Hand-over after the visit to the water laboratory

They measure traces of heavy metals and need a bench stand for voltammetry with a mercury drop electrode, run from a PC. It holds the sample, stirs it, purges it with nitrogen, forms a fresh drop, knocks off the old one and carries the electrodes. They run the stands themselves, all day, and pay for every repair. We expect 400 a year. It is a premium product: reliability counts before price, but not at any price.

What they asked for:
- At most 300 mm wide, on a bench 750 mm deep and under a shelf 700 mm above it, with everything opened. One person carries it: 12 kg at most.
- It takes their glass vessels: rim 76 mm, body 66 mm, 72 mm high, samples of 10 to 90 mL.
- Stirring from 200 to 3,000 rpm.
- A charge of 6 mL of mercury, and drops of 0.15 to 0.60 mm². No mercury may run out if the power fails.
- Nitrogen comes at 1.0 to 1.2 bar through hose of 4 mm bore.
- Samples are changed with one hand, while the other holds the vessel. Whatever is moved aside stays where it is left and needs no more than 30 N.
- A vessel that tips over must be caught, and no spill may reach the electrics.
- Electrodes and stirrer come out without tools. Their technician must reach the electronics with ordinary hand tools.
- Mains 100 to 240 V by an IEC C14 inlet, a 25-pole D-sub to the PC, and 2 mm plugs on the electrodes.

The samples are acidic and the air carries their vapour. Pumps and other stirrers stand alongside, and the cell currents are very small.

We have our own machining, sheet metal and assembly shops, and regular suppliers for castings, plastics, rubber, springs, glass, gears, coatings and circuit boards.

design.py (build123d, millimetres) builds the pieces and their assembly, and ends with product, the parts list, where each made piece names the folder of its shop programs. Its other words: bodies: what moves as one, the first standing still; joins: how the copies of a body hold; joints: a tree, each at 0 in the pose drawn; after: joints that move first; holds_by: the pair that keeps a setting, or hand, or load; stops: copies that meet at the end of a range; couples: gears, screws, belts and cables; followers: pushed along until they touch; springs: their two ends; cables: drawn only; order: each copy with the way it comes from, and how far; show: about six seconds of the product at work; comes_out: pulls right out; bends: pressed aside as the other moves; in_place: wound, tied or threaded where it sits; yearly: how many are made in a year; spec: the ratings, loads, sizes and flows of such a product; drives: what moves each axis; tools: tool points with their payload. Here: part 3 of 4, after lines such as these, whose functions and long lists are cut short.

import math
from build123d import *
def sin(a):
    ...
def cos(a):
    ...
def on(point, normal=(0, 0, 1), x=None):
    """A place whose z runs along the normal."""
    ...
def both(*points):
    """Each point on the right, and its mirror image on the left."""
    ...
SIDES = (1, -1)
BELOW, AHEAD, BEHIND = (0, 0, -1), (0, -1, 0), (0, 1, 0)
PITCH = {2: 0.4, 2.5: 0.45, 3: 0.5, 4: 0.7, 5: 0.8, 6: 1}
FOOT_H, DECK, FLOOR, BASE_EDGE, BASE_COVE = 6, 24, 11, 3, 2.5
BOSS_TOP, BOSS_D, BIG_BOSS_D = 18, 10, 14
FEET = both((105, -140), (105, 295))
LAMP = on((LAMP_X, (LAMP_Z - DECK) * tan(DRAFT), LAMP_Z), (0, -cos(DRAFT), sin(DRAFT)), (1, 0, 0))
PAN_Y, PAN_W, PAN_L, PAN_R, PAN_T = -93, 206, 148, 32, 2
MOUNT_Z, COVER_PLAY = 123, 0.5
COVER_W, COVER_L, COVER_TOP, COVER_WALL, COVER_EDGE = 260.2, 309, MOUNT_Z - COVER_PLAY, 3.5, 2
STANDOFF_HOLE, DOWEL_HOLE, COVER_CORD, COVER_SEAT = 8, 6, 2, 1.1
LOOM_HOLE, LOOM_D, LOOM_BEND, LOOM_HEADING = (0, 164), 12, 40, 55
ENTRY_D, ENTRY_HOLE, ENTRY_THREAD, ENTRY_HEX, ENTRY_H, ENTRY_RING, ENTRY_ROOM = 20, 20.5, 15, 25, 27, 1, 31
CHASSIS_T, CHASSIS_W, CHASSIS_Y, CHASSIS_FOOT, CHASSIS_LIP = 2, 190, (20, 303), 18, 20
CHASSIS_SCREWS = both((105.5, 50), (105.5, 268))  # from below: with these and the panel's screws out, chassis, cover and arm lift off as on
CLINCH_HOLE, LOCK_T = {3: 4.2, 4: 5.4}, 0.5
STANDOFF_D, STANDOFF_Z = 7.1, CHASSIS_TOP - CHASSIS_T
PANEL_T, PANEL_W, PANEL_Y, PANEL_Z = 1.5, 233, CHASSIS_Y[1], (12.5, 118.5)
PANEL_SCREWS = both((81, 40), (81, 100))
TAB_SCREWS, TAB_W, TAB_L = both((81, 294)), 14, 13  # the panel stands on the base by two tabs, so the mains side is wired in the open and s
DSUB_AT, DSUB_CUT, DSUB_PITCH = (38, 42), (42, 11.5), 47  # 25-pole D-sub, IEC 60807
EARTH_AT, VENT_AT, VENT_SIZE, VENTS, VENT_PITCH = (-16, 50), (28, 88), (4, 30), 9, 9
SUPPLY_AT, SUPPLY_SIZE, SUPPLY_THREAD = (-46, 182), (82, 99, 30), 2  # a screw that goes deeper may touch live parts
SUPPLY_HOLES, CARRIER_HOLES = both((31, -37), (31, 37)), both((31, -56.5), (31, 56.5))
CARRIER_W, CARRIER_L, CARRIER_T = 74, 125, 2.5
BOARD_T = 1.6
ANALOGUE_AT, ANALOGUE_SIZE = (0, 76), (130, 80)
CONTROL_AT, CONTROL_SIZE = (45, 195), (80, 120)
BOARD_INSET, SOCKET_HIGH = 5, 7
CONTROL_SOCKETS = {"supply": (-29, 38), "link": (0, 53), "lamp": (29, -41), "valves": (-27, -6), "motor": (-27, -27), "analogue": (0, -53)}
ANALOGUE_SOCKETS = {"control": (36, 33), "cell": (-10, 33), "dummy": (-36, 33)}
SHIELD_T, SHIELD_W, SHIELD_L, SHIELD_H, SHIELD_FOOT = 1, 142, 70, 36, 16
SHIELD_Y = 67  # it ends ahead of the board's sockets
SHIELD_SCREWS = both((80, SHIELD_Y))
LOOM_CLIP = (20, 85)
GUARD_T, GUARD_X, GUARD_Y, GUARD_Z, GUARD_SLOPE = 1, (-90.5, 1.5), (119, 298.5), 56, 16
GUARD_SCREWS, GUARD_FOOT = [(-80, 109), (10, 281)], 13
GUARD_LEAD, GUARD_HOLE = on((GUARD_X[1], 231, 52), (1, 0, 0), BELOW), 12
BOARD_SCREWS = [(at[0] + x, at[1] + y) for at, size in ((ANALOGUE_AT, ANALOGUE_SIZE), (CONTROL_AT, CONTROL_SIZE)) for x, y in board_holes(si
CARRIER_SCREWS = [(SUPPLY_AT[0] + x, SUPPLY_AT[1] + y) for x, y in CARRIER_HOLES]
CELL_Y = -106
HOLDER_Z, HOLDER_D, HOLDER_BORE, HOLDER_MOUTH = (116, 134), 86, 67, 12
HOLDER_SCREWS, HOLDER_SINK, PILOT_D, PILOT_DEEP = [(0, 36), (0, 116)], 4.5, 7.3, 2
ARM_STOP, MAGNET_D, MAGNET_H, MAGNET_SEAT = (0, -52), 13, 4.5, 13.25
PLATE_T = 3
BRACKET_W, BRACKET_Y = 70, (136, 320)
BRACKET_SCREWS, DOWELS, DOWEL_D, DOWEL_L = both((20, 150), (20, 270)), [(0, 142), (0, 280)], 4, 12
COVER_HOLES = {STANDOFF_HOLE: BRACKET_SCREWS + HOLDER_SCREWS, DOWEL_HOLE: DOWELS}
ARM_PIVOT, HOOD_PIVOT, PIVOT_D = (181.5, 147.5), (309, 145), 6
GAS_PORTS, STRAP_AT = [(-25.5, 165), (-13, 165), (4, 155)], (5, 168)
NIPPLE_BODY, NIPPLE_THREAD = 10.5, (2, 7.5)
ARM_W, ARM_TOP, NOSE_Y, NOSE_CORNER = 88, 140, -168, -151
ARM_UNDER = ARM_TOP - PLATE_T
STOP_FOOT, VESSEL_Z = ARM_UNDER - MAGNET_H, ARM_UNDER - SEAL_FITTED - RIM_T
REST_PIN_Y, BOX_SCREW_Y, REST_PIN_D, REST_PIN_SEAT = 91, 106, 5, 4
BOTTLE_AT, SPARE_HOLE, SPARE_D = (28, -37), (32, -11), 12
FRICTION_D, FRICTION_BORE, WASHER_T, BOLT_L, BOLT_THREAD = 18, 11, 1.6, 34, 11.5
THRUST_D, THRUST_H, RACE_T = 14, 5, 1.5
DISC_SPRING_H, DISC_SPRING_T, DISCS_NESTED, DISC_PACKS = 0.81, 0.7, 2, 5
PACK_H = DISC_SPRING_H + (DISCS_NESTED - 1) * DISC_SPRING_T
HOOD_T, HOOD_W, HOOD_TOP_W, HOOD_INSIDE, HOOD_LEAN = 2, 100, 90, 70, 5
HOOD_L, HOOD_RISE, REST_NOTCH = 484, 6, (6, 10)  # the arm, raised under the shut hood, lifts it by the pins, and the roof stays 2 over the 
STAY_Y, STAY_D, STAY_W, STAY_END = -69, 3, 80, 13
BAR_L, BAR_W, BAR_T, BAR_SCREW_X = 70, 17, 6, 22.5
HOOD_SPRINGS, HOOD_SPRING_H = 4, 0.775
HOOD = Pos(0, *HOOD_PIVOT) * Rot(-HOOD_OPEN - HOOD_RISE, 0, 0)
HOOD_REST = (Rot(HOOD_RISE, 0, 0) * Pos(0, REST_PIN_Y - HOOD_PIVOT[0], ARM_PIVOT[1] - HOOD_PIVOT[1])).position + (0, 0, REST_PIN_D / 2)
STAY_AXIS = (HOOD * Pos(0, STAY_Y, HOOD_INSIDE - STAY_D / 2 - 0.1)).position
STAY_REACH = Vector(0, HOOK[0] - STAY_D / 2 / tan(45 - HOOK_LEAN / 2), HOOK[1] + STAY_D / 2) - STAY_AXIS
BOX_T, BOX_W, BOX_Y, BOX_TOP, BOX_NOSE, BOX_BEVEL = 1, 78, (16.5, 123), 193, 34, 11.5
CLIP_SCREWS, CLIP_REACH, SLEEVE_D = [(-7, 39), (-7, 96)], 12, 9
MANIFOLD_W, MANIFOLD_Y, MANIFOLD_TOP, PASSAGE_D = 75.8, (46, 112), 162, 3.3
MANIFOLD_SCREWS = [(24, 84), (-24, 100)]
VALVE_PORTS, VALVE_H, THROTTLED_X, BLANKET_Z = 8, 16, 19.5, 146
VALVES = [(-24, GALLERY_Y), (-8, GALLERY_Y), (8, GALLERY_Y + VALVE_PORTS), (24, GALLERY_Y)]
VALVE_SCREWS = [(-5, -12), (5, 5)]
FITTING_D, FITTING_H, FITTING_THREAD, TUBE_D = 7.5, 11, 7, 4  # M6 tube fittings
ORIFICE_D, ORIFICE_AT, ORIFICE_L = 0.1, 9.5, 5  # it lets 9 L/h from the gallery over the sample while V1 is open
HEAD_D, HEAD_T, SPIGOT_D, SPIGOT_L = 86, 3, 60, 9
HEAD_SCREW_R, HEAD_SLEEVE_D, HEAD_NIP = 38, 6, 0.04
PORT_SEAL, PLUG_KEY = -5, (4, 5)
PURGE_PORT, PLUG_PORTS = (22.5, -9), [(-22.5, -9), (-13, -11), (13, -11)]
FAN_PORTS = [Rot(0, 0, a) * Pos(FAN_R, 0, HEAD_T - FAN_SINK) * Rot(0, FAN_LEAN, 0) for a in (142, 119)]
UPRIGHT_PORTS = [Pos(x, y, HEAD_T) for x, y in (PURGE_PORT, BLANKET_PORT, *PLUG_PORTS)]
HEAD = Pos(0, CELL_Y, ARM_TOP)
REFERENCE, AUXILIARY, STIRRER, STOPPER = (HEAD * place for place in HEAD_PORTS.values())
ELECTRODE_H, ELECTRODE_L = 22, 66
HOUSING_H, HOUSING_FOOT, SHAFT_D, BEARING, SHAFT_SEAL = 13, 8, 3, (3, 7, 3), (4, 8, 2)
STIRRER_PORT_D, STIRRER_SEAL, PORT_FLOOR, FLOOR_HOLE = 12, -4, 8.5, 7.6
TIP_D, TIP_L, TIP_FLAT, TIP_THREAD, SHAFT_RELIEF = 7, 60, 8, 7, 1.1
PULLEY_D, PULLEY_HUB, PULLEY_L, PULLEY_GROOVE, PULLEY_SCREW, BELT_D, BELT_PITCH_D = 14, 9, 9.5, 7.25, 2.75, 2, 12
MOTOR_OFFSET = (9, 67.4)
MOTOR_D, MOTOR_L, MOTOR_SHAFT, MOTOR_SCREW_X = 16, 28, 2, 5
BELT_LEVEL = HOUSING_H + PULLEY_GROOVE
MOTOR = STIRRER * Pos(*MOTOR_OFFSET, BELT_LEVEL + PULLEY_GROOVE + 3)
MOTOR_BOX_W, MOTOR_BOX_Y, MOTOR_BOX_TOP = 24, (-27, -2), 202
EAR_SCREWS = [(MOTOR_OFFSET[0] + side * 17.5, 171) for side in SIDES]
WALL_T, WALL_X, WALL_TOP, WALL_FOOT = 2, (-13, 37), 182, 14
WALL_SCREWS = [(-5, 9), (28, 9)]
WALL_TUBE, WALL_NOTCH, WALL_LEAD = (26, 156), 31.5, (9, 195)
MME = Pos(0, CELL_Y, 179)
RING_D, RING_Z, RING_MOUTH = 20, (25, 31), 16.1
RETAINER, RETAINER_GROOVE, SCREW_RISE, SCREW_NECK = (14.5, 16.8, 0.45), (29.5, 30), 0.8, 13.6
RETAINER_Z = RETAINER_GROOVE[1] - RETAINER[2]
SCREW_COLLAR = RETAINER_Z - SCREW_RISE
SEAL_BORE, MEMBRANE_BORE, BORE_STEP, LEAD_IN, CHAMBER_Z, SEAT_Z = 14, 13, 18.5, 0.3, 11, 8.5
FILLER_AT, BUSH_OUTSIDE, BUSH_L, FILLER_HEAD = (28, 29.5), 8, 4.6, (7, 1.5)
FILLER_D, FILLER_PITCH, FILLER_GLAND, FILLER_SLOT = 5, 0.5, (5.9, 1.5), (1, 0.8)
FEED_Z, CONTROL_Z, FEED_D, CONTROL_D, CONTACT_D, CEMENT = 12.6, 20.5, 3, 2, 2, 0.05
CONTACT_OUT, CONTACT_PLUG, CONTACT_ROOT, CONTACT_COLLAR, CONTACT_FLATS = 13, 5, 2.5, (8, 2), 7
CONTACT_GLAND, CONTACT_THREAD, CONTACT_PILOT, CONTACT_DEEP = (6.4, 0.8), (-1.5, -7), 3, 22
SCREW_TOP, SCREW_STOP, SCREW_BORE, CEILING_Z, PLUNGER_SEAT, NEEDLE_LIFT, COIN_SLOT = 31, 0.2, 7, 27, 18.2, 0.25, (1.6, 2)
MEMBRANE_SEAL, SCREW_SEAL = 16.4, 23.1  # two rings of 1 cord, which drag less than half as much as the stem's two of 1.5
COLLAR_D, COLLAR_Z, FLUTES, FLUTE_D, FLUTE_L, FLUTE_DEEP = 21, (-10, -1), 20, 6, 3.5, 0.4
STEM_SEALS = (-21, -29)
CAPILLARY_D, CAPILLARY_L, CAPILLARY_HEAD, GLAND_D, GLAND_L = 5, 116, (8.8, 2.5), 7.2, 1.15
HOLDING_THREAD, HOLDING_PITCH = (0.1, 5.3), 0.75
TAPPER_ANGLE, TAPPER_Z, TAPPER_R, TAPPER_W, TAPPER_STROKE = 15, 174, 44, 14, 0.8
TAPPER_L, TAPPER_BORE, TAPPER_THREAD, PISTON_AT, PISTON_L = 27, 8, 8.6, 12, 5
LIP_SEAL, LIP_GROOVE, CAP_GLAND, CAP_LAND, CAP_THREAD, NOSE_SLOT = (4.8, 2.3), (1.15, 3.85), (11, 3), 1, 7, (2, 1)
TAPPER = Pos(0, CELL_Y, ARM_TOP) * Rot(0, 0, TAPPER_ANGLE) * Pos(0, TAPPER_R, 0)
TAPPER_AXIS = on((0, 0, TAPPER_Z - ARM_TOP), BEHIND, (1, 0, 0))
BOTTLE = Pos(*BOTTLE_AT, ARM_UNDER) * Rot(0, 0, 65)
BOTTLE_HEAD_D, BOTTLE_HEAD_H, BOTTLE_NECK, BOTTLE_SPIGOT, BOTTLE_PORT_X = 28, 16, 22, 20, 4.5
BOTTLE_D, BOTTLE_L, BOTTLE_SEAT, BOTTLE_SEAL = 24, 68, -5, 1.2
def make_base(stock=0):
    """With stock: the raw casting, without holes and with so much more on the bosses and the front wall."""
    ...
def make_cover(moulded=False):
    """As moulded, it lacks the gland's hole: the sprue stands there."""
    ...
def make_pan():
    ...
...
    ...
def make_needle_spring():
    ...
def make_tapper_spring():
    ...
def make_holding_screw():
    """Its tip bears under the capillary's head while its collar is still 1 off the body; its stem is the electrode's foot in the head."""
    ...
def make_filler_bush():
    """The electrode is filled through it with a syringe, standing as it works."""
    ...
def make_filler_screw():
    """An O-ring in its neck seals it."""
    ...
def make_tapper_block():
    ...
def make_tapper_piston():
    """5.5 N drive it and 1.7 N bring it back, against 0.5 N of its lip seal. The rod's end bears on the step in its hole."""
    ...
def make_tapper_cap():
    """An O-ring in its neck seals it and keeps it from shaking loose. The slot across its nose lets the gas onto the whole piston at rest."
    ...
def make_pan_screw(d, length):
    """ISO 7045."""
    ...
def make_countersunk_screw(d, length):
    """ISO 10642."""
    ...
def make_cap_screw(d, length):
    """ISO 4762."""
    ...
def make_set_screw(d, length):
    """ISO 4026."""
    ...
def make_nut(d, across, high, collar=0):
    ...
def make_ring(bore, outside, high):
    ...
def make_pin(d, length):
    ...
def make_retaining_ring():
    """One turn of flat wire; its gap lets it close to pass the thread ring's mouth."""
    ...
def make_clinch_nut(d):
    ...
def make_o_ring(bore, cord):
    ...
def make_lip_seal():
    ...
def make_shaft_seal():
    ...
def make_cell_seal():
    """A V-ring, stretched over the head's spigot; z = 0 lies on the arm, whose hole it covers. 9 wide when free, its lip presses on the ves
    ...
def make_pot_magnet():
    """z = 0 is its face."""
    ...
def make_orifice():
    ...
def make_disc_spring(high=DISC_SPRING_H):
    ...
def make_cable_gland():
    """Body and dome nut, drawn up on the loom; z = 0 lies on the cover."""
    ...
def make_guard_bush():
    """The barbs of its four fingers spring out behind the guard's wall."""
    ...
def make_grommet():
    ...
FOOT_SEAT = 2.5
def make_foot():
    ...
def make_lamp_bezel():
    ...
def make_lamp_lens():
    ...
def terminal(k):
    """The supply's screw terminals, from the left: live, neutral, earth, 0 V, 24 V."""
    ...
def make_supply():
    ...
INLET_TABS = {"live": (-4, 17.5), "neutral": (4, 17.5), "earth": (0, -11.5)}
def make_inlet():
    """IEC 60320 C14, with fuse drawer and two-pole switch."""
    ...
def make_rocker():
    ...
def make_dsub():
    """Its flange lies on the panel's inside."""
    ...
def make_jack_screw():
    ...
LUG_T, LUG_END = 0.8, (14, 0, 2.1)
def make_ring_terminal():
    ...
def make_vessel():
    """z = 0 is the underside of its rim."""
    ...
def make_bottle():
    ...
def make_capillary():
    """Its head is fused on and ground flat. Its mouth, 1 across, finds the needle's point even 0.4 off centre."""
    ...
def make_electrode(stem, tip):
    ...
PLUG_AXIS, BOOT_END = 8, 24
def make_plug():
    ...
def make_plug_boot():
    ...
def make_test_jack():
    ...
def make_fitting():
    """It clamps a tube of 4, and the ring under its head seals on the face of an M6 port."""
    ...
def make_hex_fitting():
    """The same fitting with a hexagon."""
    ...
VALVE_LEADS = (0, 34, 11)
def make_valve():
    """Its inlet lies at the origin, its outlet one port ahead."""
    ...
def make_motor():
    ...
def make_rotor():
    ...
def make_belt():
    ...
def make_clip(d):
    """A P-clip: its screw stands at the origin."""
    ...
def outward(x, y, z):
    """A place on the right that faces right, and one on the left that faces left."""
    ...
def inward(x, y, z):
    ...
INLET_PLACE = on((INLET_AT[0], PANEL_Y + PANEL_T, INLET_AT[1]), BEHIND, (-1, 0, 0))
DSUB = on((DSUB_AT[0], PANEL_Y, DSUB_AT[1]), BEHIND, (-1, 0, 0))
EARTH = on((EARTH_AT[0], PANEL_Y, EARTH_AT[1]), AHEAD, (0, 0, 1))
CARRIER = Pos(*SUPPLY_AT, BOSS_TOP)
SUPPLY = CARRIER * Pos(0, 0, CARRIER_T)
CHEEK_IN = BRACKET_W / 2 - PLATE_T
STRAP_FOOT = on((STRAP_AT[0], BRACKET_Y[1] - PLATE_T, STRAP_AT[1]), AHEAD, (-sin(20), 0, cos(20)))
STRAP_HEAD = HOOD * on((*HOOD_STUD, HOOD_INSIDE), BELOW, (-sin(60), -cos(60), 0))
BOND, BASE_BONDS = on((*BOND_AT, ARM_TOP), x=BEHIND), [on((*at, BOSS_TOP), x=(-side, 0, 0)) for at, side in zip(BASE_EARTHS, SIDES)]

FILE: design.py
# Each earth lug lies on a serrated washer, which bites through the coat; the wire to the base has a nut of its own over the mains earth
EARTH_LUG, STRAP_LUG, HOOD_LUG, ARM_LUG, *BASE_LUGS = (place * Pos(0, 0, LOCK_T) for place in (EARTH, STRAP_FOOT, STRAP_HEAD, BOND, *BASE_BONDS))
LINK_LUG = EARTH_LUG * Pos(0, 0, LUG_T + 3.2) * Rot(0, 0, 120)
ENTRY, SHIELD_CLIP = Pos(*LOOM_HOLE, COVER_TOP), Pos(*LOOM_CLIP, BOSS_TOP + SHIELD_H)
HOOD_BUFFERS = [HOOD * Pos(HOOD_REST) * Pos(x, y) for x, y in both(((HOOD_W - HOOD_T) / 2, (REST_NOTCH[1] - REST_NOTCH[0]) / 2))]
BAR_SCREWS = [HOOD * Pos(x, y, HOOD_INSIDE) for x, y in both((BAR_SCREW_X, STAY_Y))]
FLOW_SCREWS = [place * Pos(0, 0, lift) for place, lift in zip(FLOW_PORTS, FLOW_OPEN)]
STAY = on(STAY_AXIS, Vector(1, 0, 0).cross(STAY_REACH), (1, 0, 0))
BELT = STIRRER * Pos(0, 0, BELT_LEVEL) * Rot(0, 0, math.degrees(math.atan2(*MOTOR_OFFSET[::-1])))
STIRRER_PULLEY, MOTOR_PULLEY = STIRRER * Pos(0, 0, HOUSING_H), MOTOR * Pos(0, 0, -3) * Rot(180, 0, 90)
SET_SCREW = on((0, 0, PULLEY_SCREW), (1, 0, 0))
TAPPER_LINE = TAPPER * TAPPER_AXIS
ROD_TIP = COLLAR_D / 2 + TAPPER_STROKE - TAPPER_R
NIPPLES = [on((x, BRACKET_Y[1] - PLATE_T, z), BEHIND) for x, z in GAS_PORTS]
REAR_FITTINGS = [place * on((0, 0, -NIPPLE_BODY), BELOW) for place in NIPPLES]
PURGE_FITTING, BLANKET_FITTING, LEAD_OFF_FITTING, WASTE_FITTING = (HEAD * place for place in (*UPRIGHT_PORTS[:2], *FAN_PORTS))
BOTTLE_FITTINGS = [BOTTLE * Pos(x, 0, 8) for x in (BOTTLE_PORT_X, -BOTTLE_PORT_X)]
MME_FITTINGS = [MME * CONTROL_PORT, MME * RESERVOIR_PORT]
TAPPER_FITTING = TAPPER_LINE * Pos(0, 0, TAPPER_L + 5)
PLUGS = [REFERENCE * Pos(0, 0, ELECTRODE_H) * Rot(0, 0, 78), AUXILIARY * Pos(0, 0, ELECTRODE_H) * Rot(0, 0, 105), MME * CONTACT_PORT * Pos(0, 0, CONTACT_OUT - CONTACT_PLUG) * Rot(0, 0, 55)]

if __name__ == "__main__":
    m3x4, m3x5, m3x6, m4x8, m4x12 = (make_pan_screw(*size) for size in ((3, 4), (3, 5), (3, 6), (4, 8), (4, 12)))
    fitting, hex_fitting, lug, m4_nut = make_fitting(), make_hex_fitting(), make_ring_terminal(), make_nut(4, 7, 3.2)
    lock_washer, port_seal = make_ring(4.3, 8, LOCK_T), make_o_ring(8.2, 1)
    seal_z = (COVER_TOP - COVER_SEAT + MOUNT_Z) / 2
    bearing_places = [STIRRER * Pos(0, 0, z) for z in (HOUSING_H - BEARING[2], 0)]
    cheeks = [*inward(CHEEK_IN, *ARM_PIVOT), *inward(CHEEK_IN, *HOOD_PIVOT)]
    spring_faces, hood_faces = (inward(CHEEK_IN - THRUST_H, *pivot) for pivot in (ARM_PIVOT, HOOD_PIVOT))
    disc, hood_disc = make_disc_spring(), make_disc_spring(HOOD_SPRING_H)
    hood_seats = [Pos(0, 0, (k + 1 - k % 2) * HOOD_SPRING_H) * Rot((1 - k % 2) * 180, 0, 0) for k in range(HOOD_SPRINGS)]
    discs = [Pos(0, 0, pack * PACK_H + k * DISC_SPRING_T + pack % 2 * DISC_SPRING_H) * Rot(pack % 2 * 180, 0, 0) for pack in range(DISC_PACKS) for k in range(DISCS_NESTED)]

    assembly = Compound(children=[
        Location() * make_base(),  # Base-1
        *[Pos(x, y, FOOT_H) * make_foot() for x, y in FEET],  # Foot
        *[on((x, y, FOOT_H - FOOT_SEAT), BELOW) * m4x8 for x, y in FEET],  # Foot screw
        LAMP * make_lamp_bezel(),  # Lamp bezel-1
        LAMP * make_lamp_lens(),  # Lamp lens-1
        SUPPLY * make_supply(),  # Power supply-1
        CARRIER * make_supply_carrier(),  # Supply carrier-1
        *[CARRIER * on((x, y, 0), BELOW) * m3x4 for x, y in SUPPLY_HOLES],  # Supply screw
        *[Pos(x, y, BOSS_TOP + CARRIER_T) * m3x6 for x, y in CARRIER_SCREWS],  # Carrier screw
        *[place * lock_washer for place in BASE_BONDS],  # Base washer
        *[place * lug for place in BASE_LUGS],  # Base lug
        *[place * Pos(0, 0, LUG_T) * m4x8 for place in BASE_LUGS],  # Base screw
        Pos(*ANALOGUE_AT, BOSS_TOP) * make_potentiostat_board(),  # Potentiostat board-1
        Pos(*CONTROL_AT, BOSS_TOP) * make_control_board(),  # Control board-1
        *[Pos(x, y, BOSS_TOP + BOARD_T) * m3x6 for x, y in BOARD_SCREWS],  # Board screw
        Pos(0, SHIELD_Y, BOSS_TOP) * make_shield(),  # Shield-1
        *[Pos(x, y, BOSS_TOP + SHIELD_T) * m3x6 for x, y in SHIELD_SCREWS],  # Shield screw
        SHIELD_CLIP * on((0, 0, -SHIELD_T), BELOW) * make_clinch_nut(3),  # Shield nut-1
        SHIELD_CLIP * make_clip(LOOM_D),  # Loom clip-1
        SHIELD_CLIP * Pos(0, 0, 2) * m3x6,  # Loom screw-1
        Location() * make_mains_guard(),  # Mains guard-1
        GUARD_LEAD * make_guard_bush(),  # Guard bush-1
        *[Pos(x, y, BOSS_TOP + GUARD_T) * m3x6 for x, y in GUARD_SCREWS],  # Guard screw
        Location() * make_chassis(),  # Chassis-1
        *[Pos(x, y, STANDOFF_Z) * make_ring(4, STANDOFF_D, MOUNT_Z - STANDOFF_Z) for x, y in BRACKET_SCREWS],  # Bracket standoff
        *[Pos(x, y, STANDOFF_Z) * make_ring(4, STANDOFF_D, MOUNT_Z + PILOT_DEEP - STANDOFF_Z) for x, y in HOLDER_SCREWS],  # Holder standoff
        *[Pos(x, y, BOSS_TOP + CHASSIS_T) * make_clinch_nut(4) for x, y in CHASSIS_SCREWS],  # Leg nut
        *[on((x, PANEL_Y - CHASSIS_T, z), AHEAD) * make_clinch_nut(3) for x, z in PANEL_SCREWS],  # Panel nut
        *[on((x, y, FOOT_H), BELOW) * make_countersunk_screw(4, 16) for x, y in CHASSIS_SCREWS],  # Chassis screw
        Pos(0, PANEL_Y, 0) * make_rear_panel(),  # Rear panel-1
        *[Pos(x, y, BOSS_TOP + PANEL_T) * m3x6 for x, y in TAB_SCREWS],  # Tab screw
        *[on((x, PANEL_Y + PANEL_T, z), BEHIND) * m3x6 for x, z in PANEL_SCREWS],  # Panel screw
        INLET_PLACE * make_inlet(),  # Mains inlet-1
        INLET_PLACE * make_rocker(),  # Mains rocker-1
        DSUB * make_dsub(),  # PC socket-1
        *[DSUB * Pos(side * DSUB_PITCH / 2, 0, PANEL_T) * make_jack_screw() for side in SIDES],  # Socket screw
        on((EARTH_AT[0], PANEL_Y + PANEL_T, EARTH_AT[1]), BEHIND) * m4x12,  # Earth screw-1
        EARTH * lock_washer,  # Earth washer-1
        *[place * lug for place in (EARTH_LUG, LINK_LUG)],  # Earth lug
        *[place * Pos(0, 0, LUG_T) * Rot(0, 0, 30) * m4_nut for place in (EARTH_LUG, LINK_LUG)],  # Earth nut
        Location() * make_cover(),  # Cover-1
        *[Pos(x, y, seal_z) * make_o_ring(STANDOFF_HOLE, COVER_CORD) for x, y in COVER_HOLES[STANDOFF_HOLE]],  # Standoff seal
        *[Pos(x, y, seal_z) * make_o_ring(DOWEL_HOLE, COVER_CORD) for x, y in COVER_HOLES[DOWEL_HOLE]],  # Dowel seal
        ENTRY * make_cable_gland(),  # Cable gland-1
        ENTRY * make_ring(ENTRY_D + 0.2, ENTRY_HEX, ENTRY_RING),  # Gland seal-1
        on((*LOOM_HOLE, STANDOFF_Z), BELOW) * make_nut(ENTRY_D, 26, 6),  # Gland nut-1
        Pos(0, PAN_Y, DECK) * make_pan(),  # Drip pan-1
        Location() * make_vessel_holder(),  # Vessel holder-1
        *[Pos(x, y, HOLDER_Z[1] - HOLDER_SINK) * make_cap_screw(4, 16) for x, y in HOLDER_SCREWS],  # Holder screw
        Pos(*ARM_STOP, ARM_UNDER) * make_pot_magnet(),  # Arm stop-1
        Pos(*ARM_STOP, ARM_UNDER - 0.3) * make_countersunk_screw(3, 10),  # Stop screw-1
        Pos(0, CELL_Y, VESSEL_Z) * make_vessel(),  # Vessel-1
        Location() * make_pivot_bracket(),  # Pivot bracket-1
        *[Pos(x, y, MOUNT_Z + PLATE_T - DOWEL_L) * make_pin(DOWEL_D, DOWEL_L) for x, y in DOWELS],  # Bracket dowel
        *[Pos(x, y, MOUNT_Z + PLATE_T) * lock_washer for x, y in BRACKET_SCREWS],  # Bracket washer
        *[Pos(x, y, MOUNT_Z + PLATE_T + LOCK_T) * m4x12 for x, y in BRACKET_SCREWS],  # Bracket screw
        *[place * make_gas_nipple() for place in NIPPLES],  # Gas nipple
        *[on((x, BRACKET_Y[1], z), BEHIND, (0, 0, 1)) * make_nut(6, 10, 3) for x, z in GAS_PORTS],  # Nipple nut
        *[place * fitting for place in REAR_FITTINGS],  # Rear fitting
        STRAP_FOOT * lock_washer,  # Strap washer-1
        STRAP_LUG * lug,  # Strap lug-1
        STRAP_LUG * Pos(0, 0, LUG_T) * m4x8,  # Strap screw-1
        STRAP_FOOT * on((0, 0, -PLATE_T), BELOW) * m4_nut,  # Strap nut-1
        *[place * make_friction_disc() for place in (*outward(BRACKET_W / 2, *ARM_PIVOT), *outward(BRACKET_W / 2, *HOOD_PIVOT))],  # Friction disc
        *[place * make_pivot_bolt() for place in (*outward(ARM_W / 2, *ARM_PIVOT), *outward(HOOD_W / 2, *HOOD_PIVOT))],  # Pivot bolt
        *[place * make_ring(6.4, FRICTION_D, WASHER_T) for place in inward(ARM_W / 2 - PLATE_T, *ARM_PIVOT)],  # Pivot washer
        *[place * make_ring(PIVOT_D + 0.2, THRUST_D, RACE_T) for place in cheeks],  # Thrust race
        *[place * Pos(0, 0, RACE_T) * make_ring(PIVOT_D, THRUST_D - 0.2, THRUST_H - RACE_T) for place in cheeks],  # Thrust bearing
        *[place * seat * disc for seat in discs for place in spring_faces],  # Disc spring
        *[place * seat * hood_disc for seat in hood_seats for place in hood_faces],  # Hood spring
        *[place * Pos(0, 0, high) * make_nut(6, 10, 5.2, 1.8) for faces, high in ((spring_faces, DISC_PACKS * PACK_H), (hood_faces, HOOD_SPRINGS * HOOD_SPRING_H)) for place in faces],  # Pivot nut
        Location() * make_arm(),  # Arm-1
        *[place * make_rest_pin() for place in outward(ARM_W / 2, REST_PIN_Y, ARM_PIVOT[1])],  # Rest pin
        BOND * on((0, 0, -PLATE_T), BELOW) * m4x8,  # Arm screw-1
        BOND * lock_washer,  # Arm washer-1
        ARM_LUG * lug,  # Arm lug-1
        ARM_LUG * Pos(0, 0, LUG_T) * Rot(0, 0, 30) * m4_nut,  # Arm nut-1
        Location() * make_manifold(),  # Manifold-1
        *[on((x, y, ARM_UNDER), BELOW) * m4x8 for x, y in MANIFOLD_SCREWS],  # Manifold screw
        *[place * make_set_screw(4, 5) for place in (*GALLERY_ENDS, BLANKET_DROP)],  # Gallery plug
        *[place * make_flow_screw() for place in FLOW_SCREWS],  # Flow screw
        *[place * Pos(0, 0, FLOW_SEAL) * make_o_ring(4.2, 1) for place in FLOW_SCREWS],  # Flow screw seal
        *[Pos(*VALVES[k], MANIFOLD_TOP) * make_valve() for k in (0, 2, 3)],  # Solenoid valve
        Pos(*VALVES[1], MANIFOLD_TOP) * make_valve(),  # Control valve-1
        *[Pos(x + a, y + b, MANIFOLD_TOP + VALVE_H) * make_cap_screw(2.5, 20) for x, y in VALVES for a, b in VALVE_SCREWS],  # Valve screw
        BLANKET * Pos(0, 0, -ORIFICE_AT) * make_orifice(),  # Blanket orifice-1
        *[place * hex_fitting for place in (*OUTLETS, BLANKET, INLET)],  # Manifold fitting
        Location() * make_valve_box(),  # Valve box-1
        *[on((x, y, BOX_TOP - BOX_T), BELOW) * make_clinch_nut(3) for x, y in CLIP_SCREWS],  # Box nut
        *[place * make_test_jack() for place in jack_places()],  # Dummy cell jack
        *[place * on((0, 0, -BOX_T), BELOW) * make_nut(4, 7, 2) for place in jack_places()],  # Jack nut
        *[place * make_ring(4.3, 8, 2) for place in outward(BOX_W / 2, BOX_SCREW_Y, ARM_PIVOT[1])],  # Box spacer
        *[place * make_countersunk_screw(4, 12) for place in outward(ARM_W / 2, BOX_SCREW_Y, ARM_PIVOT[1])],  # Box screw
        Pos(*CLIP_SCREWS[0], BOX_TOP) * make_clip(SLEEVE_D),  # Front clip-1
        Pos(*CLIP_SCREWS[1], BOX_TOP) * make_clip(SLEEVE_D),  # Rear clip-1
        *[Pos(x, y, BOX_TOP + 2) * m3x6 for x, y in CLIP_SCREWS],  # Clip screw
        Location() * make_motor_wall(),  # Motor wall-1
        *[on((x, MOTOR_BOX_Y[1] + WALL_T, z), BEHIND) * make_clinch_nut(3) for x, z in EAR_SCREWS],  # Wall nut
        *[Pos(x, y, ARM_TOP + WALL_T) * m3x5 for x, y in WALL_SCREWS],  # Wall screw
        on((WALL_LEAD[0], MOTOR_BOX_Y[1], WALL_LEAD[1]), AHEAD) * make_grommet(),  # Grommet-1
        Location() * make_motor_box(),  # Motor box-1
        *[on((x, MOTOR_BOX_Y[1] - BOX_T, z), AHEAD) * m3x5 for x, z in EAR_SCREWS],  # Motor box screw
        MOTOR * make_motor(),  # Stirrer motor-1
        MOTOR * make_rotor(),  # Motor rotor-1
        *[MOTOR * on((side * MOTOR_SCREW_X, 0, -BOX_T), BELOW) * make_pan_screw(2, 4) for side in SIDES],  # Motor screw
        MOTOR_PULLEY * make_motor_pulley(),  # Motor pulley-1
        MOTOR_PULLEY * SET_SCREW * Pos(0, 0, MOTOR_SHAFT / 2 + 3) * make_set_screw(2, 3),  # Pulley screw-1
        BELT * make_belt(),  # Drive belt-1
        HEAD * make_head(),  # Measuring head-1
        *[Pos(x, y, ARM_TOP) * make_head_sleeve() for x, y in HEAD_HOLES],  # Head sleeve
        *[Pos(x, y, ARM_TOP + HEAD_T - HEAD_NIP) * make_pan_screw(4, 6) for x, y in HEAD_HOLES],  # Head screw
        Pos(0, CELL_Y, ARM_UNDER) * make_cell_seal(),  # Cell seal-1
        PURGE_FITTING * fitting,  # Purge fitting-1
        *[place * hex_fitting for place in (LEAD_OFF_FITTING, BLANKET_FITTING, WASTE_FITTING)],  # Head fitting
        *[HEAD * Pos(x, y, HEAD_T) * make_blanking_plug() for x, y in PLUG_PORTS],  # Blanking plug
        STOPPER * make_stopper(),  # Stopper-1
        *[place * Pos(0, 0, PORT_SEAL) * port_seal for place in (STOPPER, REFERENCE, AUXILIARY)],  # Port seal
        REFERENCE * make_electrode(8, 3),  # Reference electrode-1
        AUXILIARY * make_electrode(6, 2),  # Auxiliary electrode-1
        *[place * make_plug() for place in PLUGS],  # Electrode plug
        *[place * make_plug_boot() for place in PLUGS],  # Plug boot
        STIRRER * make_stirrer_housing(),  # Stirrer housing-1
        STIRRER * Pos(0, 0, STIRRER_SEAL) * make_o_ring(10, 1),  # Housing seal-1
        STIRRER * Pos(0, 0, -HOUSING_FOOT) * make_shaft_seal(),  # Shaft seal-1
        *[place * make_ring(4.9, BEARING[1], BEARING[2]) for place in bearing_places],  # Bearing outer ring
        *[place * make_ring(BEARING[0], 4.3, BEARING[2]) for place in bearing_places],  # Bearing inner ring
        STIRRER * make_stirrer_shaft(),  # Stirrer shaft-1
        STIRRER * Pos(0, 0, -PORT_FLOOR) * make_stirrer_tip(),  # Stirrer tip-1
        STIRRER_PULLEY * make_stirrer_pulley(),  # Stirrer pulley-1
        STIRRER_PULLEY * SET_SCREW * Pos(0, 0, SHAFT_D / 2 + 3) * make_set_screw(2, 3),  # Pulley screw-2
        BOTTLE * make_bottle_head(),  # Bottle head-1
        Pos(*BOTTLE_AT, ARM_TOP) * make_nut(BOTTLE_SPIGOT, 24, 3),  # Bottle nut-1
        BOTTLE * Pos(0, 0, BOTTLE_SEAT - BOTTLE_SEAL / 2) * make_o_ring(19, 1.5),  # Bottle seal-1
        BOTTLE * Pos(0, 0, BOTTLE_SEAT - BOTTLE_SEAL) * make_bottle(),  # Wash bottle-1
        *[place * fitting for place in BOTTLE_FITTINGS],  # Bottle fitting
        MME * make_electrode_body(),  # Electrode body-1
        MME * make_thread_ring(),  # Thread ring-1
        MME * FEED * Pos(0, 0, -4) * make_pin(FEED_D, 4),  # Feed plug-1
        MME * CONTROL * Pos(0, 0, -4) * make_pin(CONTROL_D, 4),  # Control plug-1
        MME * Pos(0, 0, RETAINER_Z) * make_retaining_ring(),  # Retaining ring-1
        MME * CONTACT_PORT * make_contact_pin(),  # Contact pin-1
        MME * CONTACT_PORT * Pos(0, 0, -CONTACT_GLAND[1] / 2) * make_o_ring(4.2, 1),  # Contact seal-1
        MME * MME_TAIL * make_end_plug(),  # End plug-1
        MME * FILLER * make_filler_bush(),  # Filler bush-1
        MME * FILLER * make_filler_screw(),  # Filler screw-1
        MME * FILLER * Pos(0, 0, -FILLER_GLAND[1] / 2) * make_o_ring(4.2, 1),  # Filler seal-1
        MME_FITTINGS[0] * fitting,  # Electrode fitting-1
        MME_FITTINGS[1] * fitting,  # Reservoir fitting-1
        MME * make_holding_screw(),  # Holding screw-1
        *[MME * Pos(0, 0, z) * make_o_ring(11, 1.5) for z in STEM_SEALS],  # Stem seal
        MME * make_capillary(),  # Capillary-1
        MME * Pos(0, 0, SEAT_Z + GLAND_L / 2) * make_o_ring(4, 1.5),  # Capillary seal-1
        MME * make_needle_screw(),  # Needle screw-1
        MME * Pos(0, 0, SCREW_SEAL) * make_o_ring(12, 1),  # Needle screw seal-1
        MME * make_membrane(),  # Membrane-1
        MME * Pos(0, 0, MEMBRANE_SEAL) * make_o_ring(11, 1),  # Membrane seal-1
        MME * make_plunger(),  # Plunger-1
        MME * make_needle(),  # Needle-1
        MME * Pos(0, 0, PLUNGER_SEAT) * make_needle_spring(),  # Needle spring-1
        TAPPER * make_tapper_block(),  # Tapper cylinder-1
        *[on((x, y, ARM_UNDER), BELOW) * make_countersunk_screw(3, 8) for x, y in TAPPER_HOLES],  # Tapper screw
        TAPPER_LINE * Pos(0, 0, PISTON_AT) * make_tapper_piston(),  # Tapper piston-1
        TAPPER_LINE * Pos(0, 0, PISTON_AT + LIP_GROOVE[0]) * make_lip_seal(),  # Piston seal-1
        TAPPER_LINE * Pos(0, 0, ROD_TIP) * make_pin(3, 45),  # Tapper rod-1
        TAPPER_LINE * Pos(0, 0, 4) * make_tapper_spring(),  # Tapper spring-1
        TAPPER_LINE * Pos(0, 0, TAPPER_L) * make_tapper_cap(),  # Tapper cap-1
        TAPPER_LINE * Pos(0, 0, TAPPER_L - (CAP_LAND + CAP_GLAND[1]) / 2) * make_o_ring(8.4, 1.5),  # Cap seal-1
        TAPPER_FITTING * fitting,  # Tapper fitting-1
        HOOD * make_hood(),  # Hood-1
        *[place * make_hood_buffer() for place in HOOD_BUFFERS],  # Hood buffer
        *[place * make_hood_spacer() for place in inward(HOOD_W / 2 - HOOD_T, *HOOD_PIVOT)],  # Hood spacer
        HOOD * Pos(0, STAY_Y, HOOD_INSIDE) * make_stay_bar(),  # Stay bar-1
        *[place * Pos(0, 0, HOOD_T) * make_clinch_nut(3) for place in BAR_SCREWS],  # Bar nut
        *[place * on((0, 0, -BAR_T), BELOW) * make_countersunk_screw(3, 10) for place in BAR_SCREWS],  # Bar screw
        STRAP_HEAD * Pos(0, 0, -HOOD_T) * make_pin(4, 8),  # Hood stud-1
        STRAP_HEAD * lock_washer,  # Hood washer-1
        HOOD_LUG * lug,  # Hood lug-1
        HOOD_LUG * Pos(0, 0, LUG_T) * m4_nut,  # Hood nut-1
        STAY * make_stay(),  # Stay-1
    ])


def made(material, finish, folder, *threads, **more):
    return {"folder": folder, "material": material, "finish": finish, **({"threads": list(threads)} if threads else {}), **more}


def unit(name, material, finish, grams, *threads, **more):
    return {"bought": name, "material": material, "finish": finish, "grams": grams, **({"threads": list(threads)} if threads else {}), **more}


def thread(male, d, pitch, start, end, place=Location()):
    return {"male": male, "d": d, "pitch": pitch, "from": list((place * Pos(0, 0, start)).position), "to": list((place * Pos(0, 0, end)).position)}


def copies(name, count):
    return [f"{name}-{k + 1}" for k in range(count)]


def put(name, way, travel=30):
    return {"put": [name] if isinstance(name, str) else name, "from": list(way), "travel": travel}


def pair(name, travel=30, sense=1, first=1):
    """The right copy from the right, and the left one from the left."""
    return [put(f"{name}-{k}", (side * sense, 0, 0), travel) for k, side in enumerate(SIDES, first)]


def out(place, sense=1):
    return place.z_axis.direction * sense


def mouth(place, z, sense=1):
    """A point on a port's axis, and the way that a cable runs there."""
    return (*(place * Pos(0, 0, z)).position, *out(place, sense))


def cable(d, finish, **runs):
    """Its points, body by body; without a direction it runs on smoothly."""
    stations = [(body, Vector(p[:3]), p[3:]) for body, points in runs.items() for p in points]
    legs = [(b[1] - a[1]).normalized() for a, b in zip(stations, stations[1:])]
    ways = [a + b for a, b in zip(legs[:1] + legs, legs + legs[-1:])]
    return {"d": d, "finish": finish, "through": [[body, list(p), list((Vector(given) if given else way).normalized())] for (body, p, given), way in zip(stations, ways)]}


def socket(board, name, sense=1, pin=(0, 0)):
    at, sockets = {"control": (CONTROL_AT, CONTROL_SOCKETS), "analogue": (ANALOGUE_AT, ANALOGUE_SOCKETS)}[board]
    return (at[0] + sockets[name][0] + pin[0], at[1] + sockets[name][1] + pin[1], BOSS_TOP + BOARD_T + SOCKET_HIGH, 0, 0, sense)


def loomed(off):
    """A lead in the loom's jacket: through the clip, in one loop over shield and guard, and up through the gland; off: where it lies in the jacket."""
    x, y, z = (SHIELD_CLIP * Pos(CLIP_REACH, 0, LOOM_D / 2 + 1.1)).position
    foot, r = ENTRY_RING - ENTRY_THREAD, LOOM_BEND
    loop = [(x - r * (1 - cos(a)), y - 5 - r * sin(a), z + a / 30, -sin(a), -cos(a), 0.05 * (a > 0)) for a in range(0, 240, 30)]
    rise = [mouth(ENTRY * Rot(0, 0, LOOM_HEADING) * Pos(-r, 0, foot) * Rot(0, a, 0) * Pos(r, 0, 0), 0) for a in (90, 60, 30, 0)]
    way = cable(LOOM_D, None, stand=[(x, y + 15, z, *AHEAD), *loop, *rise, mouth(ENTRY, ENTRY_H + 2)])["through"]
    return [mouth(on(p, v, (v[1], -v[0], 0) if v[2] < 0.99 else (1, 0, 0)) * Pos(*off), 0) for body, p, v in way]


def sleeved(d, finish, off, before, after, end=None):
    """A lead that goes on from the loom in the sleeve, which keeps under the stay's track and runs over the valve box; off: where it lies in both."""
    x, z = CLIP_SCREWS[0][0] + CLIP_REACH, BOX_TOP + SLEEVE_D / 2 + 1.1
    run = [(2, 158, 164), (13, 137, 181), (15, 120, 204), *[(x, y, z, *AHEAD) for _, y in CLIP_SCREWS[::-1]], (-6, 6, 198.5), (-8, -17, 198)]
    return cable(d, finish, stand=[*before, *loomed(off)] if before else [], arm=[*[(p[0] + off[0], p[1], p[2] + off[1], *p[3:]) for p in run[:end]], *after])


def rim(angle):
    """Where a thin wire lies in the jacket, round the sleeve's leads."""
    return (LOOM_D / 2 - 1) * cos(angle), (LOOM_D / 2 - 1) * sin(angle)


def screw_terminal(k, sense=-1):
    return mouth(SUPPLY * Pos(*terminal(k)), 0, sense)


def tab(name):
    return mouth(INLET_PLACE * Pos(*INLET_TABS[name]), -32, -1)


def barrel(lug, sense=1):
    return mouth(lug * on(LUG_END, (1, 0, 0)), 0, sense)

def boot(plug):
    return mouth(plug * on((0, 0, PLUG_AXIS), (1, 0, 0)), BOOT_END, -1)


ABOVE = (0, 0, 1)
STEEL, PLATE, STAINLESS, SPRING_WIRE = "steel DC01", "structural steel S355", "stainless steel 303", "stainless spring steel 301"
ALUMINIUM, BRASS = "aluminium 6061-T6", "brass C360"
GREY, PTFE_WHITE, MILKY, GAS_TUBE, LEAD = "#dedcd4 paint", "#f6f5f0 plastic", "#ece6dc plastic", "#8f3128 plastic", "#8c8c88 plastic"
INLET_NAME, LAMP_NAME = "mains inlet C14 with fuse T 1 A and two-pole switch, 250 V, snap-in", "rectangular panel LED, green, 2 V 10 mA, push-in 5"
MOTOR_NAME, PLUG_NAME = "coreless DC motor 16 x 28 with ball bearings, encoder and keyed plug, 24 V 3 W, 5 mNm, 6000 rpm", "angled electrode plug for a 2 mm pin"
M6_FITTING = unit("tube fitting M6 with sealing ring, for tube 4 x 2, ETFE", "PTFE", MILKY, 0.8, thread(True, 6, 1, 0, -FITTING_THREAD))
HEX_FITTING = {**M6_FITTING, "bought": "tube fitting M6 with hexagon 7 and sealing ring, for tube 4 x 2, ETFE"}
GLAND_NAME = "cable gland M20 x 1.5 with long thread 15, cable 7 to 13 mm, nylon, IP68"
VALVE_NAME = "miniature 3/2-way solenoid valve 15 mm with base seal and keyed plug, 24 V 2 W, 0 to 3 bar, FKM"
THRUST_NAME = "thrust ball bearing F6-14M, 6 x 14 x 5, 2,200 N static"
LOCK_WASHER = unit("serrated lock washer DIN 6798 A, M4", "spring steel", "zinc steel", 0.1)
RING_TERMINAL = unit("crimp ring terminal 2.5 mm2, M4", "copper", "tin", 1)
STANDARD = {
    "ISO7045 M2x4": ["Motor screw"], "ISO7045 M3x4": ["Supply screw"], "ISO7045 M3x5": ["Wall screw", "Motor box screw"],
    "ISO7045 M3x6": ["Board screw", "Shield screw", "Panel screw", "Clip screw", "Carrier screw", "Tab screw", "Guard screw", "Loom screw"],
    "ISO7045 M4x6": ["Head screw"], "ISO7045 M4x8": ["Foot screw", "Strap screw", "Arm screw", "Manifold screw", "Base screw"], "ISO7045 M4x12": ["Bracket screw", "Earth screw"],
    "ISO10642 M3x8": ["Tapper screw"], "ISO10642 M3x10": ["Stop screw", "Bar screw"], "ISO10642 M4x12": ["Box screw"],
    "ISO10642 M4x16": ["Chassis screw"], "ISO4035 M4": ["Jack nut"], "ISO4035 M6": ["Nipple nut"],
    "ISO4762 M2.5x20": ["Valve screw"], "ISO4762 M4x16": ["Holder screw"], "ISO4026 M2x3": ["Pulley screw"], "ISO4026 M4x5": ["Gallery plug"],
    "ISO4032 M4": ["Earth nut", "Strap nut", "Hood nut", "Arm nut"], "ISO7040 M6": ["Pivot nut"],
    "CLINCH M3": ["Box nut", "Panel nut", "Wall nut", "Shield nut", "Bar nut"], "CLINCH M4": ["Leg nut"], "STANDOFF M4x6": ["Bracket standoff"], "STANDOFF M4x8": ["Holder standoff"],
    "STUD M4x8": ["Hood stud"], "ISO2338 2x4": ["Control plug"], "ISO2338 3x4": ["Feed plug"], "ISO2338 3x45": ["Tapper rod"], "ISO2338 4x12": ["Bracket dowel"],
    "BEARING 683": ["Bearing outer ring", "Bearing inner ring"], "ORING 4x1.5": ["Capillary seal"], "ORING 4.2x1": ["Flow screw seal", "Filler seal", "Contact seal"],
    "ORING 6x2": ["Dowel seal"], "ORING 8x2": ["Standoff seal"], "ORING 8.2x1": ["Port seal"],
    "ORING 8.4x1.5": ["Cap seal"], "ORING 10x1": ["Housing seal"], "ORING 11x1": ["Membrane seal"], "ORING 11x1.5": ["Stem seal"], "ORING 12x1": ["Needle screw seal"], "ORING 19x1.5": ["Bottle seal"],
}
BRIGHT_SCREWS = ("Head screw", "Box screw", "Bar screw")
DISC_SPRINGS = 2 * DISC_PACKS * DISCS_NESTED
ARM_PIECES = {
    "Arm": 1, "Rest pin": 2, "Pivot bolt": 2, "Pivot washer": 2, "Thrust bearing": 2, "Disc spring": DISC_SPRINGS, "Pivot nut": 2,
    "Manifold": 1, "Manifold screw": 2, "Gallery plug": 3, "Blanket orifice": 1, "Solenoid valve": 3, "Control valve": 1, "Valve screw": 8,
    "Arm screw": 1, "Arm washer": 1, "Arm lug": 1, "Arm nut": 1, "Jack nut": 4, "Wall nut": 2, "Port seal": 3, "Cell seal": 1, "Bottle seal": 1, "Cap seal": 1,
    "Manifold fitting": 6, "Valve box": 1, "Box nut": 2, "Dummy cell jack": 4, "Box spacer": 2, "Box screw": 2, "Front clip": 1, "Rear clip": 1, "Clip screw": 2,
    "Motor wall": 1, "Grommet": 1, "Wall screw": 2, "Motor box": 1, "Motor box screw": 2, "Stirrer motor": 1, "Motor screw": 2, "Drive belt": 1, "Measuring head": 1, "Head screw": 3,
    "Head sleeve": 3, "Purge fitting": 1, "Head fitting": 3, "Blanking plug": 3, "Stopper": 1, "Reference electrode": 1, "Auxiliary electrode": 1, "Electrode plug": 3, "Plug boot": 3, "Stirrer housing": 1,
    "Housing seal": 1, "Shaft seal": 1, "Bearing outer ring": 2, "Bottle head": 1, "Bottle nut": 1, "Wash bottle": 1, "Bottle fitting": 2, "Electrode body": 1, "Thread ring": 1, "Feed plug": 1,
    "Retaining ring": 1, "Control plug": 1, "Contact pin": 1, "Contact seal": 1, "End plug": 1, "Filler bush": 1, "Filler screw": 1, "Filler seal": 1, "Electrode fitting": 1, "Reservoir fitting": 1, "Holding screw": 1, "Stem seal": 2,
    "Capillary": 1, "Capillary seal": 1, "Tapper cylinder": 1, "Tapper screw": 2, "Tapper spring": 1, "Tapper cap": 1, "Tapper fitting": 1,
}
HOOD_PIECES = {"Hood": 1, "Hood buffer": 2, "Hood spacer": 2, "Hood spring": 2 * HOOD_SPRINGS, "Stay bar": 1, "Bar screw": 2, "Bar nut": 2, "Hood stud": 1, "Hood washer": 1, "Hood lug": 1, "Hood nut": 1}
POLES = ((1, "red plastic"), (-1, "black plastic"))
THROTTLES = ("purge screw", "tapper screw")
VALVE_WIRES = [(x, y + VALVE_LEADS[1], MANIFOLD_TOP + VALVE_LEADS[2], *AHEAD) for x, y in VALVES]

product = {
    "name": "Voltammetric trace analysis stand",
    "yearly": 400,
    "pieces": {
        "Base": made("aluminium A356", "#2f8075 paint", "base"),
        "Cover": made("ABS V0", "#e6e4dc paint", "cover"),
        "Drip pan": made("PS", "#efede4 plastic", "drip_pan"),
        "Chassis": made(STEEL, "zinc steel", "chassis"),
        "Rear panel": made(STEEL, "zinc steel", "rear_panel"),
        "Supply carrier": made("aluminium 5052-H32", "aluminium", "supply_carrier"),
        "Shield": made(STEEL, "zinc steel", "shield"),
        "Control board": made("FR4", "green plastic", "control_board"),
        "Potentiostat board": made("FR4", "green plastic", "potentiostat_board"),
        "Vessel holder": made(ALUMINIUM, GREY, "vessel_holder"),
        "Pivot bracket": made(PLATE, GREY, "pivot_bracket"),
        "Gas nipple": made("stainless steel 316", "stainless steel", "gas_nipple", thread(True, 6, 1, *NIPPLE_THREAD)),
        "Friction disc": made("phenolic laminate", "#b9b4a4 plastic", "friction_disc"),
        "Pivot bolt": made(STAINLESS, "stainless steel", "pivot_bolt", thread(True, PIVOT_D, PITCH[PIVOT_D], BOLT_THREAD - BOLT_L, -BOLT_L)),
        "Arm": made(PLATE, GREY, "arm"),
        "Rest pin": made(STAINLESS, "stainless steel", "rest_pin"),
        "Manifold": made(ALUMINIUM, "aluminium", "manifold", *[thread(False, 4, 0.7, -FLOW_DEEP, -FLOW_TAPPED, place) for place in FLOW_PORTS]),
        "Flow screw": made(STAINLESS, "stainless steel", "flow_screw", thread(True, 4, 0.7, *FLOW_THREAD)),
        "Valve box": made(STEEL, "zinc steel", "valve_box"),
        "Motor wall": made(STEEL, "zinc steel", "motor_wall"),
        "Motor box": made(STEEL, "zinc steel", "motor_box"),
        "Motor pulley": made(ALUMINIUM, "aluminium", "motor_pulley"),
        "Stirrer pulley": made(ALUMINIUM, "aluminium", "stirrer_pulley"),
        "Stirrer housing": made("acetal (POM)", "black plastic", "stirrer_housing"),
        "Stirrer shaft": made(STAINLESS, "stainless steel", "stirrer_shaft", thread(True, 3, 0.5, -PORT_FLOOR - SHAFT_RELIEF, -PORT_FLOOR - TIP_THREAD)),
        "Stirrer tip": made("PTFE", PTFE_WHITE, "stirrer_tip", thread(False, 3, 0.5, 0, -TIP_THREAD - 1.5)),
        "Measuring head": made("PTFE", PTFE_WHITE, "measuring_head", *[thread(False, 6, 1, 0, -HEAD_T - SPIGOT_L, place) for place in (*UPRIGHT_PORTS, *FAN_PORTS)]),
        "Stopper": made("PP", MILKY, "stopper"),
        "Blanking plug": made("PP", MILKY, "blanking_plug", thread(True, 6, 1, -1.6, -FITTING_THREAD)),
        "Bottle head": made("PP", MILKY, "bottle_head", thread(True, BOTTLE_SPIGOT, 1.5, 2.5, 8), thread(False, BOTTLE_NECK, 1.5, -BOTTLE_HEAD_H, BOTTLE_SEAT)),
        "Electrode body": made("acrylic", "clear", "electrode_body", thread(False, 10, HOLDING_PITCH, 0, -HOLDING_TAPPED, MME_UNDER), thread(False, 4, PITCH[4], 0, CONTACT_THREAD[1], CONTACT_PORT)),
        "End plug": made("acrylic", "clear", "end_plug"),
        "Filler bush": made(STAINLESS, "stainless steel", "filler_bush", thread(False, FILLER_D, FILLER_PITCH, -FILLER_GLAND[1], -BUSH_L)),
        "Thread ring": made(STAINLESS, "stainless steel", "thread_ring", thread(False, 16, 1, RING_Z[0], RETAINER_GROOVE[0])),
        "Needle screw": made("acetal (POM)", PTFE_WHITE, "needle_screw", thread(True, 16, 1, SCREW_SHOULDER, SCREW_COLLAR)),
        "Membrane": made("PTFE", PTFE_WHITE, "membrane", flexible=True),
        "Plunger": made(STAINLESS, "stainless steel", "plunger"),
        "Needle": made(STAINLESS, "stainless steel", "needle"),
        "Needle spring": made(SPRING_WIRE, "stainless steel", "needle_spring"),
        "Holding screw": made("acetal (POM)", PTFE_WHITE, "holding_screw", thread(True, 10, HOLDING_PITCH, *HOLDING_THREAD)),
        "Filler screw": made(STAINLESS, "stainless steel", "filler_screw", thread(True, FILLER_D, FILLER_PITCH, -FILLER_GLAND[1], -BUSH_L)),
        "Tapper cylinder": made(ALUMINIUM, "aluminium", "tapper_cylinder", thread(False, 10, 1, TAPPER_L, TAPPER_L - TAPPER_THREAD, TAPPER_AXIS)),
        "Tapper piston": made(STAINLESS, "stainless steel", "tapper_piston"),
        "Tapper spring": made(SPRING_WIRE, "stainless steel", "tapper_spring"),
        "Tapper cap": made(BRASS, "nickel", "tapper_cap", thread(True, 10, 1, -CAP_GLAND[1], -CAP_THREAD)),
        "Hood": made("aluminium 5052-H32", "#d0d2cc paint", "hood"),
        "Hood spacer": made(STAINLESS, "stainless steel", "hood_spacer"),
        "Stay bar": made("acetal (POM)", "#dcd8c8 plastic", "stay_bar"),
        "Stay": made(SPRING_WIRE, "stainless steel", "stay"),
        "Mains guard": made("aluminium 5052-H32", "aluminium", "mains_guard"),
        "Head sleeve": made(STAINLESS, "stainless steel", "head_sleeve"),
        "Contact pin": made(STAINLESS, "stainless steel", "contact_pin", thread(True, 4, PITCH[4], *CONTACT_THREAD)),
        **{name: {"bought": size, **({"finish": "stainless steel"} if name in BRIGHT_SCREWS else {})} for size, names in STANDARD.items() for name in names},
        **{name: M6_FITTING for name in ("Rear fitting", "Purge fitting", "Bottle fitting", "Electrode fitting", "Tapper fitting")},
        **{name: HEX_FITTING for name in ("Manifold fitting", "Head fitting")},
        **{name: RING_TERMINAL for name in ("Earth lug", "Strap lug", "Hood lug", "Arm lug", "Base lug")},
        **{name: LOCK_WASHER for name in ("Earth washer", "Bracket washer", "Strap washer", "Hood washer", "Arm washer", "Base washer")},
        "Reservoir fitting": {**M6_FITTING, "bought": "tube fitting M6 with sealing ring and PTFE frit of 5 um, for tube 4 x 2, ETFE"},
        "Foot": unit("screw-on rubber foot 20 x 6, M4", "rubber", "black rubber", 2),
        "Lamp bezel": unit(LAMP_NAME, "PA6", "black plastic", 0.5),
        "Lamp lens": unit(LAMP_NAME, "PC", "#8fe03a plastic", 0.1),
        "Power supply": unit("switching power supply 85-264 V to 24 V 50 W, enclosed", "aluminium", "aluminium", 230, *[thread(False, 3, 0.5, 0, SUPPLY_THREAD + 1, Pos(x, y)) for x, y in SUPPLY_HOLES]),
        "Mains inlet": unit(INLET_NAME, "PA6", "black plastic", 27),
        "Mains rocker": unit(INLET_NAME, "PC", "black plastic", 1.5),
        "PC socket": unit("D-sub socket, 25 poles, solder cups, M3 inserts", "steel", "zinc steel", 12, *[thread(False, 3, 0.5, 0, -4, Pos(side * DSUB_PITCH / 2, 0)) for side in SIDES]),
        "Socket screw": unit("D-sub jack screw M3", "brass", "nickel", 0.8, thread(True, 3, 0.5, 0, -5.5)),
        "Hood buffer": unit("edge buffer, U profile 6 x 10 for sheet of 2, 12 long, PU 90 Shore A", "rubber PU", "black rubber", 0.8),
        "Cable gland": unit(GLAND_NAME, "PA6", "black plastic", 13, thread(True, ENTRY_D, 1.5, ENTRY_RING, ENTRY_RING - ENTRY_THREAD)),
        "Gland seal": unit(GLAND_NAME, "rubber NBR", "black rubber", 0.2),
        "Gland nut": unit("gland lock nut M20 x 1.5, nylon", "PA6", "black plastic", 2, thread(False, ENTRY_D, 1.5, 0, 6)),
        "Loom clip": unit("P-clip 12 mm, M3, black nylon", "PA6", "black plastic", 0.8),
        "Guard bush": unit("snap-in cable bush 12 x 10, for sheet of 1, nylon", "PA6", "black plastic", 0.2),
        "Retaining ring": unit("spiral retaining ring for a bore of 16, light series, 0.45 thick, stainless", "stainless spring steel 301", "stainless steel", 0.2, flexible=True),
        "Grommet": unit("rubber grommet 4 in a hole of 6, for sheet of 2", "rubber", "black rubber", 0.2),
        "Pivot washer": unit("large washer ISO 7093 M6, 18 x 1.6, stainless", "stainless steel", "stainless steel", 2.8),
        "Thrust race": unit(THRUST_NAME, "steel", "steel", 1.2),
        "Thrust bearing": unit(THRUST_NAME, "steel", "steel", 2.3),
        "Arm stop": unit("countersunk pot magnet 13 x 4.5 for M3, 30 N on bare steel", "steel", "nickel", 3.6),
        "Cell seal": unit("V-ring seal V-60A, FKM", "rubber FKM", "black rubber", 8),
        "Shaft seal": unit("rotary lip seal 4 x 8 x 2 without spring, FKM", "rubber FKM", "black rubber", 0.2),
        "Blanket orifice": unit("screw-in gas restrictor M4 x 5, orifice 0.1, stainless", "stainless steel", "stainless steel", 0.4, thread(True, 4, 0.7, 0, -ORIFICE_L)),
        **{name: unit("disc spring DIN 2093 A, 12.5 x 6.2 x 0.7, 660 N", "spring steel", "blackened steel", 0.5) for name in ("Disc spring", "Hood spring")},
        "Solenoid valve": unit(VALVE_NAME + ", normally closed", "PBT-GF30", "black plastic", 38),
        "Control valve": unit(VALVE_NAME + ", normally open", "PBT-GF30", "black plastic", 38),
        "Piston seal": unit("pneumatic piston lip seal 8 x 4.8 x 2.3, NBR", "rubber NBR", "black rubber", 0.1),
        "Dummy cell jack": unit("insulated test pin 2 mm, M4 panel thread", "brass", "gold", 0.7, thread(True, 4, 0.7, 0, -4)),
        "Box spacer": unit("spacer sleeve 4.3 x 8 x 2, nylon", "PA6", MILKY, 0.1),
        "Front clip": unit("P-clip 9 mm, M3, natural nylon", "PA6", MILKY, 0.6),
        "Rear clip": unit("P-clip 9 mm, M3, black nylon", "PA6", "black plastic", 0.6),
        "Stirrer motor": unit(MOTOR_NAME, "steel", "zinc steel", 22, *[thread(False, 2, 0.4, 0, 3.8, Pos(side * MOTOR_SCREW_X, 0)) for side in SIDES]),
        "Motor rotor": unit(MOTOR_NAME, "steel", "stainless steel", 5),
        "Drive belt": unit("round drive belt, rubber ring 50 x 2", "rubber NBR", "black rubber", 0.6),  # stretched 6%: 2 N on the shafts, and it slips at 11 mNm
        "Vessel": unit("measuring vessel 10 to 90 mL, borosilicate", "glass", "clear", 48),
        "Wash bottle": unit("gas wash glass 24 x 68, neck M22x1.5", "glass", "clear", 18, thread(True, BOTTLE_NECK, 1.5, 0, -12)),
        "Bottle nut": unit("thin panel nut M20x1.5, hexagon 24, 3 thick, brass", "brass", "nickel", 4.7, thread(False, BOTTLE_SPIGOT, 1.5, 0, 3)),
        "Capillary": unit("glass capillary 5 x 116 with head, bore 0.05", "glass", "clear", 5),
        "Reference electrode": unit("Ag/AgCl reference electrode with bridge tube", "PP", "#b4b4ac plastic", 9),
        "Auxiliary electrode": unit("platinum rod electrode", "PP", "#b4b4ac plastic", 8),
        "Electrode plug": unit(PLUG_NAME, "brass", "gold", 3),
        "Plug boot": unit(PLUG_NAME, "TPE", "black rubber", 0.5),
    },
    "bodies": {
        "stand": ["Base-1"],
        "arm": [copy for name, count in ARM_PIECES.items() for copy in copies(name, count)],
        "hood": [*[copy for name, count in HOOD_PIECES.items() for copy in copies(name, count)], *[f"{name}-{k}" for name in ("Pivot bolt", "Thrust bearing", "Pivot nut") for k in (3, 4)]],
        "stay": ["Stay-1"],
        "stirrer": ["Stirrer shaft-1", "Stirrer tip-1", "Stirrer pulley-1", "Pulley screw-2", *copies("Bearing inner ring", 2)],
        "rotor": ["Motor rotor-1", "Motor pulley-1", "Pulley screw-1"],
        "needle screw": ["Needle screw-1", "Needle screw seal-1", "Needle spring-1"],
        "needle": ["Needle-1", "Plunger-1", "Membrane-1", "Membrane seal-1"],  # only the membrane's hub moves, its skirt is snapped on the screw
        **{name: [f"Flow screw-{k}", f"Flow screw seal-{k}"] for k, name in enumerate(THROTTLES, 1)},
        "tapper": ["Tapper piston-1", "Tapper rod-1", "Piston seal-1"],
    },
    # The set screws of the pulleys and the screws of motor and hood go in with thread lock, the gallery's plugs, the orifice and the screws of bracket and holder with thread sealant.
    # The contact pin's thread is locked with cement.
    # Pan and vessel lift out; stopper, stirrer and electrodes pull out by hand, and "press" is the grip of their seals and plugs
    "joins": [
        ["Lamp bezel-1", "Base-1", "press"], ["Lamp lens-1", "Lamp bezel-1", "press"], ["Mains inlet-1", "Rear panel-1", "snap"], ["Guard bush-1", "Mains guard-1", "snap"],
        ["Drip pan-1", "Base-1", "rests"], ["Vessel-1", "Vessel holder-1", "rests"], ["Retaining ring-1", "Thread ring-1", "snap"],
        *[[copy, host, "press"] for name, count, host in (
            ("Bracket standoff", 4, "Chassis-1"), ("Holder standoff", 2, "Chassis-1"), ("Bracket dowel", 2, "Pivot bracket-1"),
            ("Rest pin", 2, "Arm-1"), ("Box nut", 2, "Valve box-1"),
            ("Leg nut", 4, "Chassis-1"), ("Panel nut", 4, "Chassis-1"), ("Wall nut", 2, "Motor wall-1"), ("Shield nut", 1, "Shield-1"), ("Bar nut", 2, "Hood-1"), ("Head sleeve", 3, "Measuring head-1"),
            ("Hood stud", 1, "Hood-1"), ("Bearing outer ring", 2, "Stirrer housing-1"), ("Bearing inner ring", 2, "Stirrer shaft-1"),
            ("Port seal", 3, "Measuring head-1"), ("Housing seal", 1, "Measuring head-1"), ("Stem seal", 2, "Measuring head-1"), ("Cell seal", 1, "Measuring head-1"),
            ("Shaft seal", 1, "Stirrer housing-1"), ("Needle", 1, "Membrane-1"), ("Tapper rod", 1, "Tapper piston-1")) for copy in copies(name, count)],
        *[[plug, pin, "press"] for plug, pin in zip(copies("Electrode plug", 3), ("Reference electrode-1", "Auxiliary electrode-1", "Contact pin-1"))],
        *[[copy, "Electrode body-1", "glue"] for copy in ("Thread ring-1", "Feed plug-1", "Control plug-1", "Contact pin-1", "End plug-1", "Filler bush-1")],
        *[[copy, "Manifold-1", "glue"] for copy in (*copies("Gallery plug", 3), "Blanket orifice-1")],
        *[[copy, host, "glue"] for name, count, host in (("Friction disc", 4, "Pivot bracket-1"), ("Pivot washer", 2, "Arm-1"), ("Hood spacer", 2, "Hood-1"), ("Hood buffer", 2, "Hood-1")) for copy in copies(name, count)],
        ["Port seal-2", "Reference electrode-1", "press"], ["Port seal-3", "Auxiliary electrode-1", "press"],
    ],
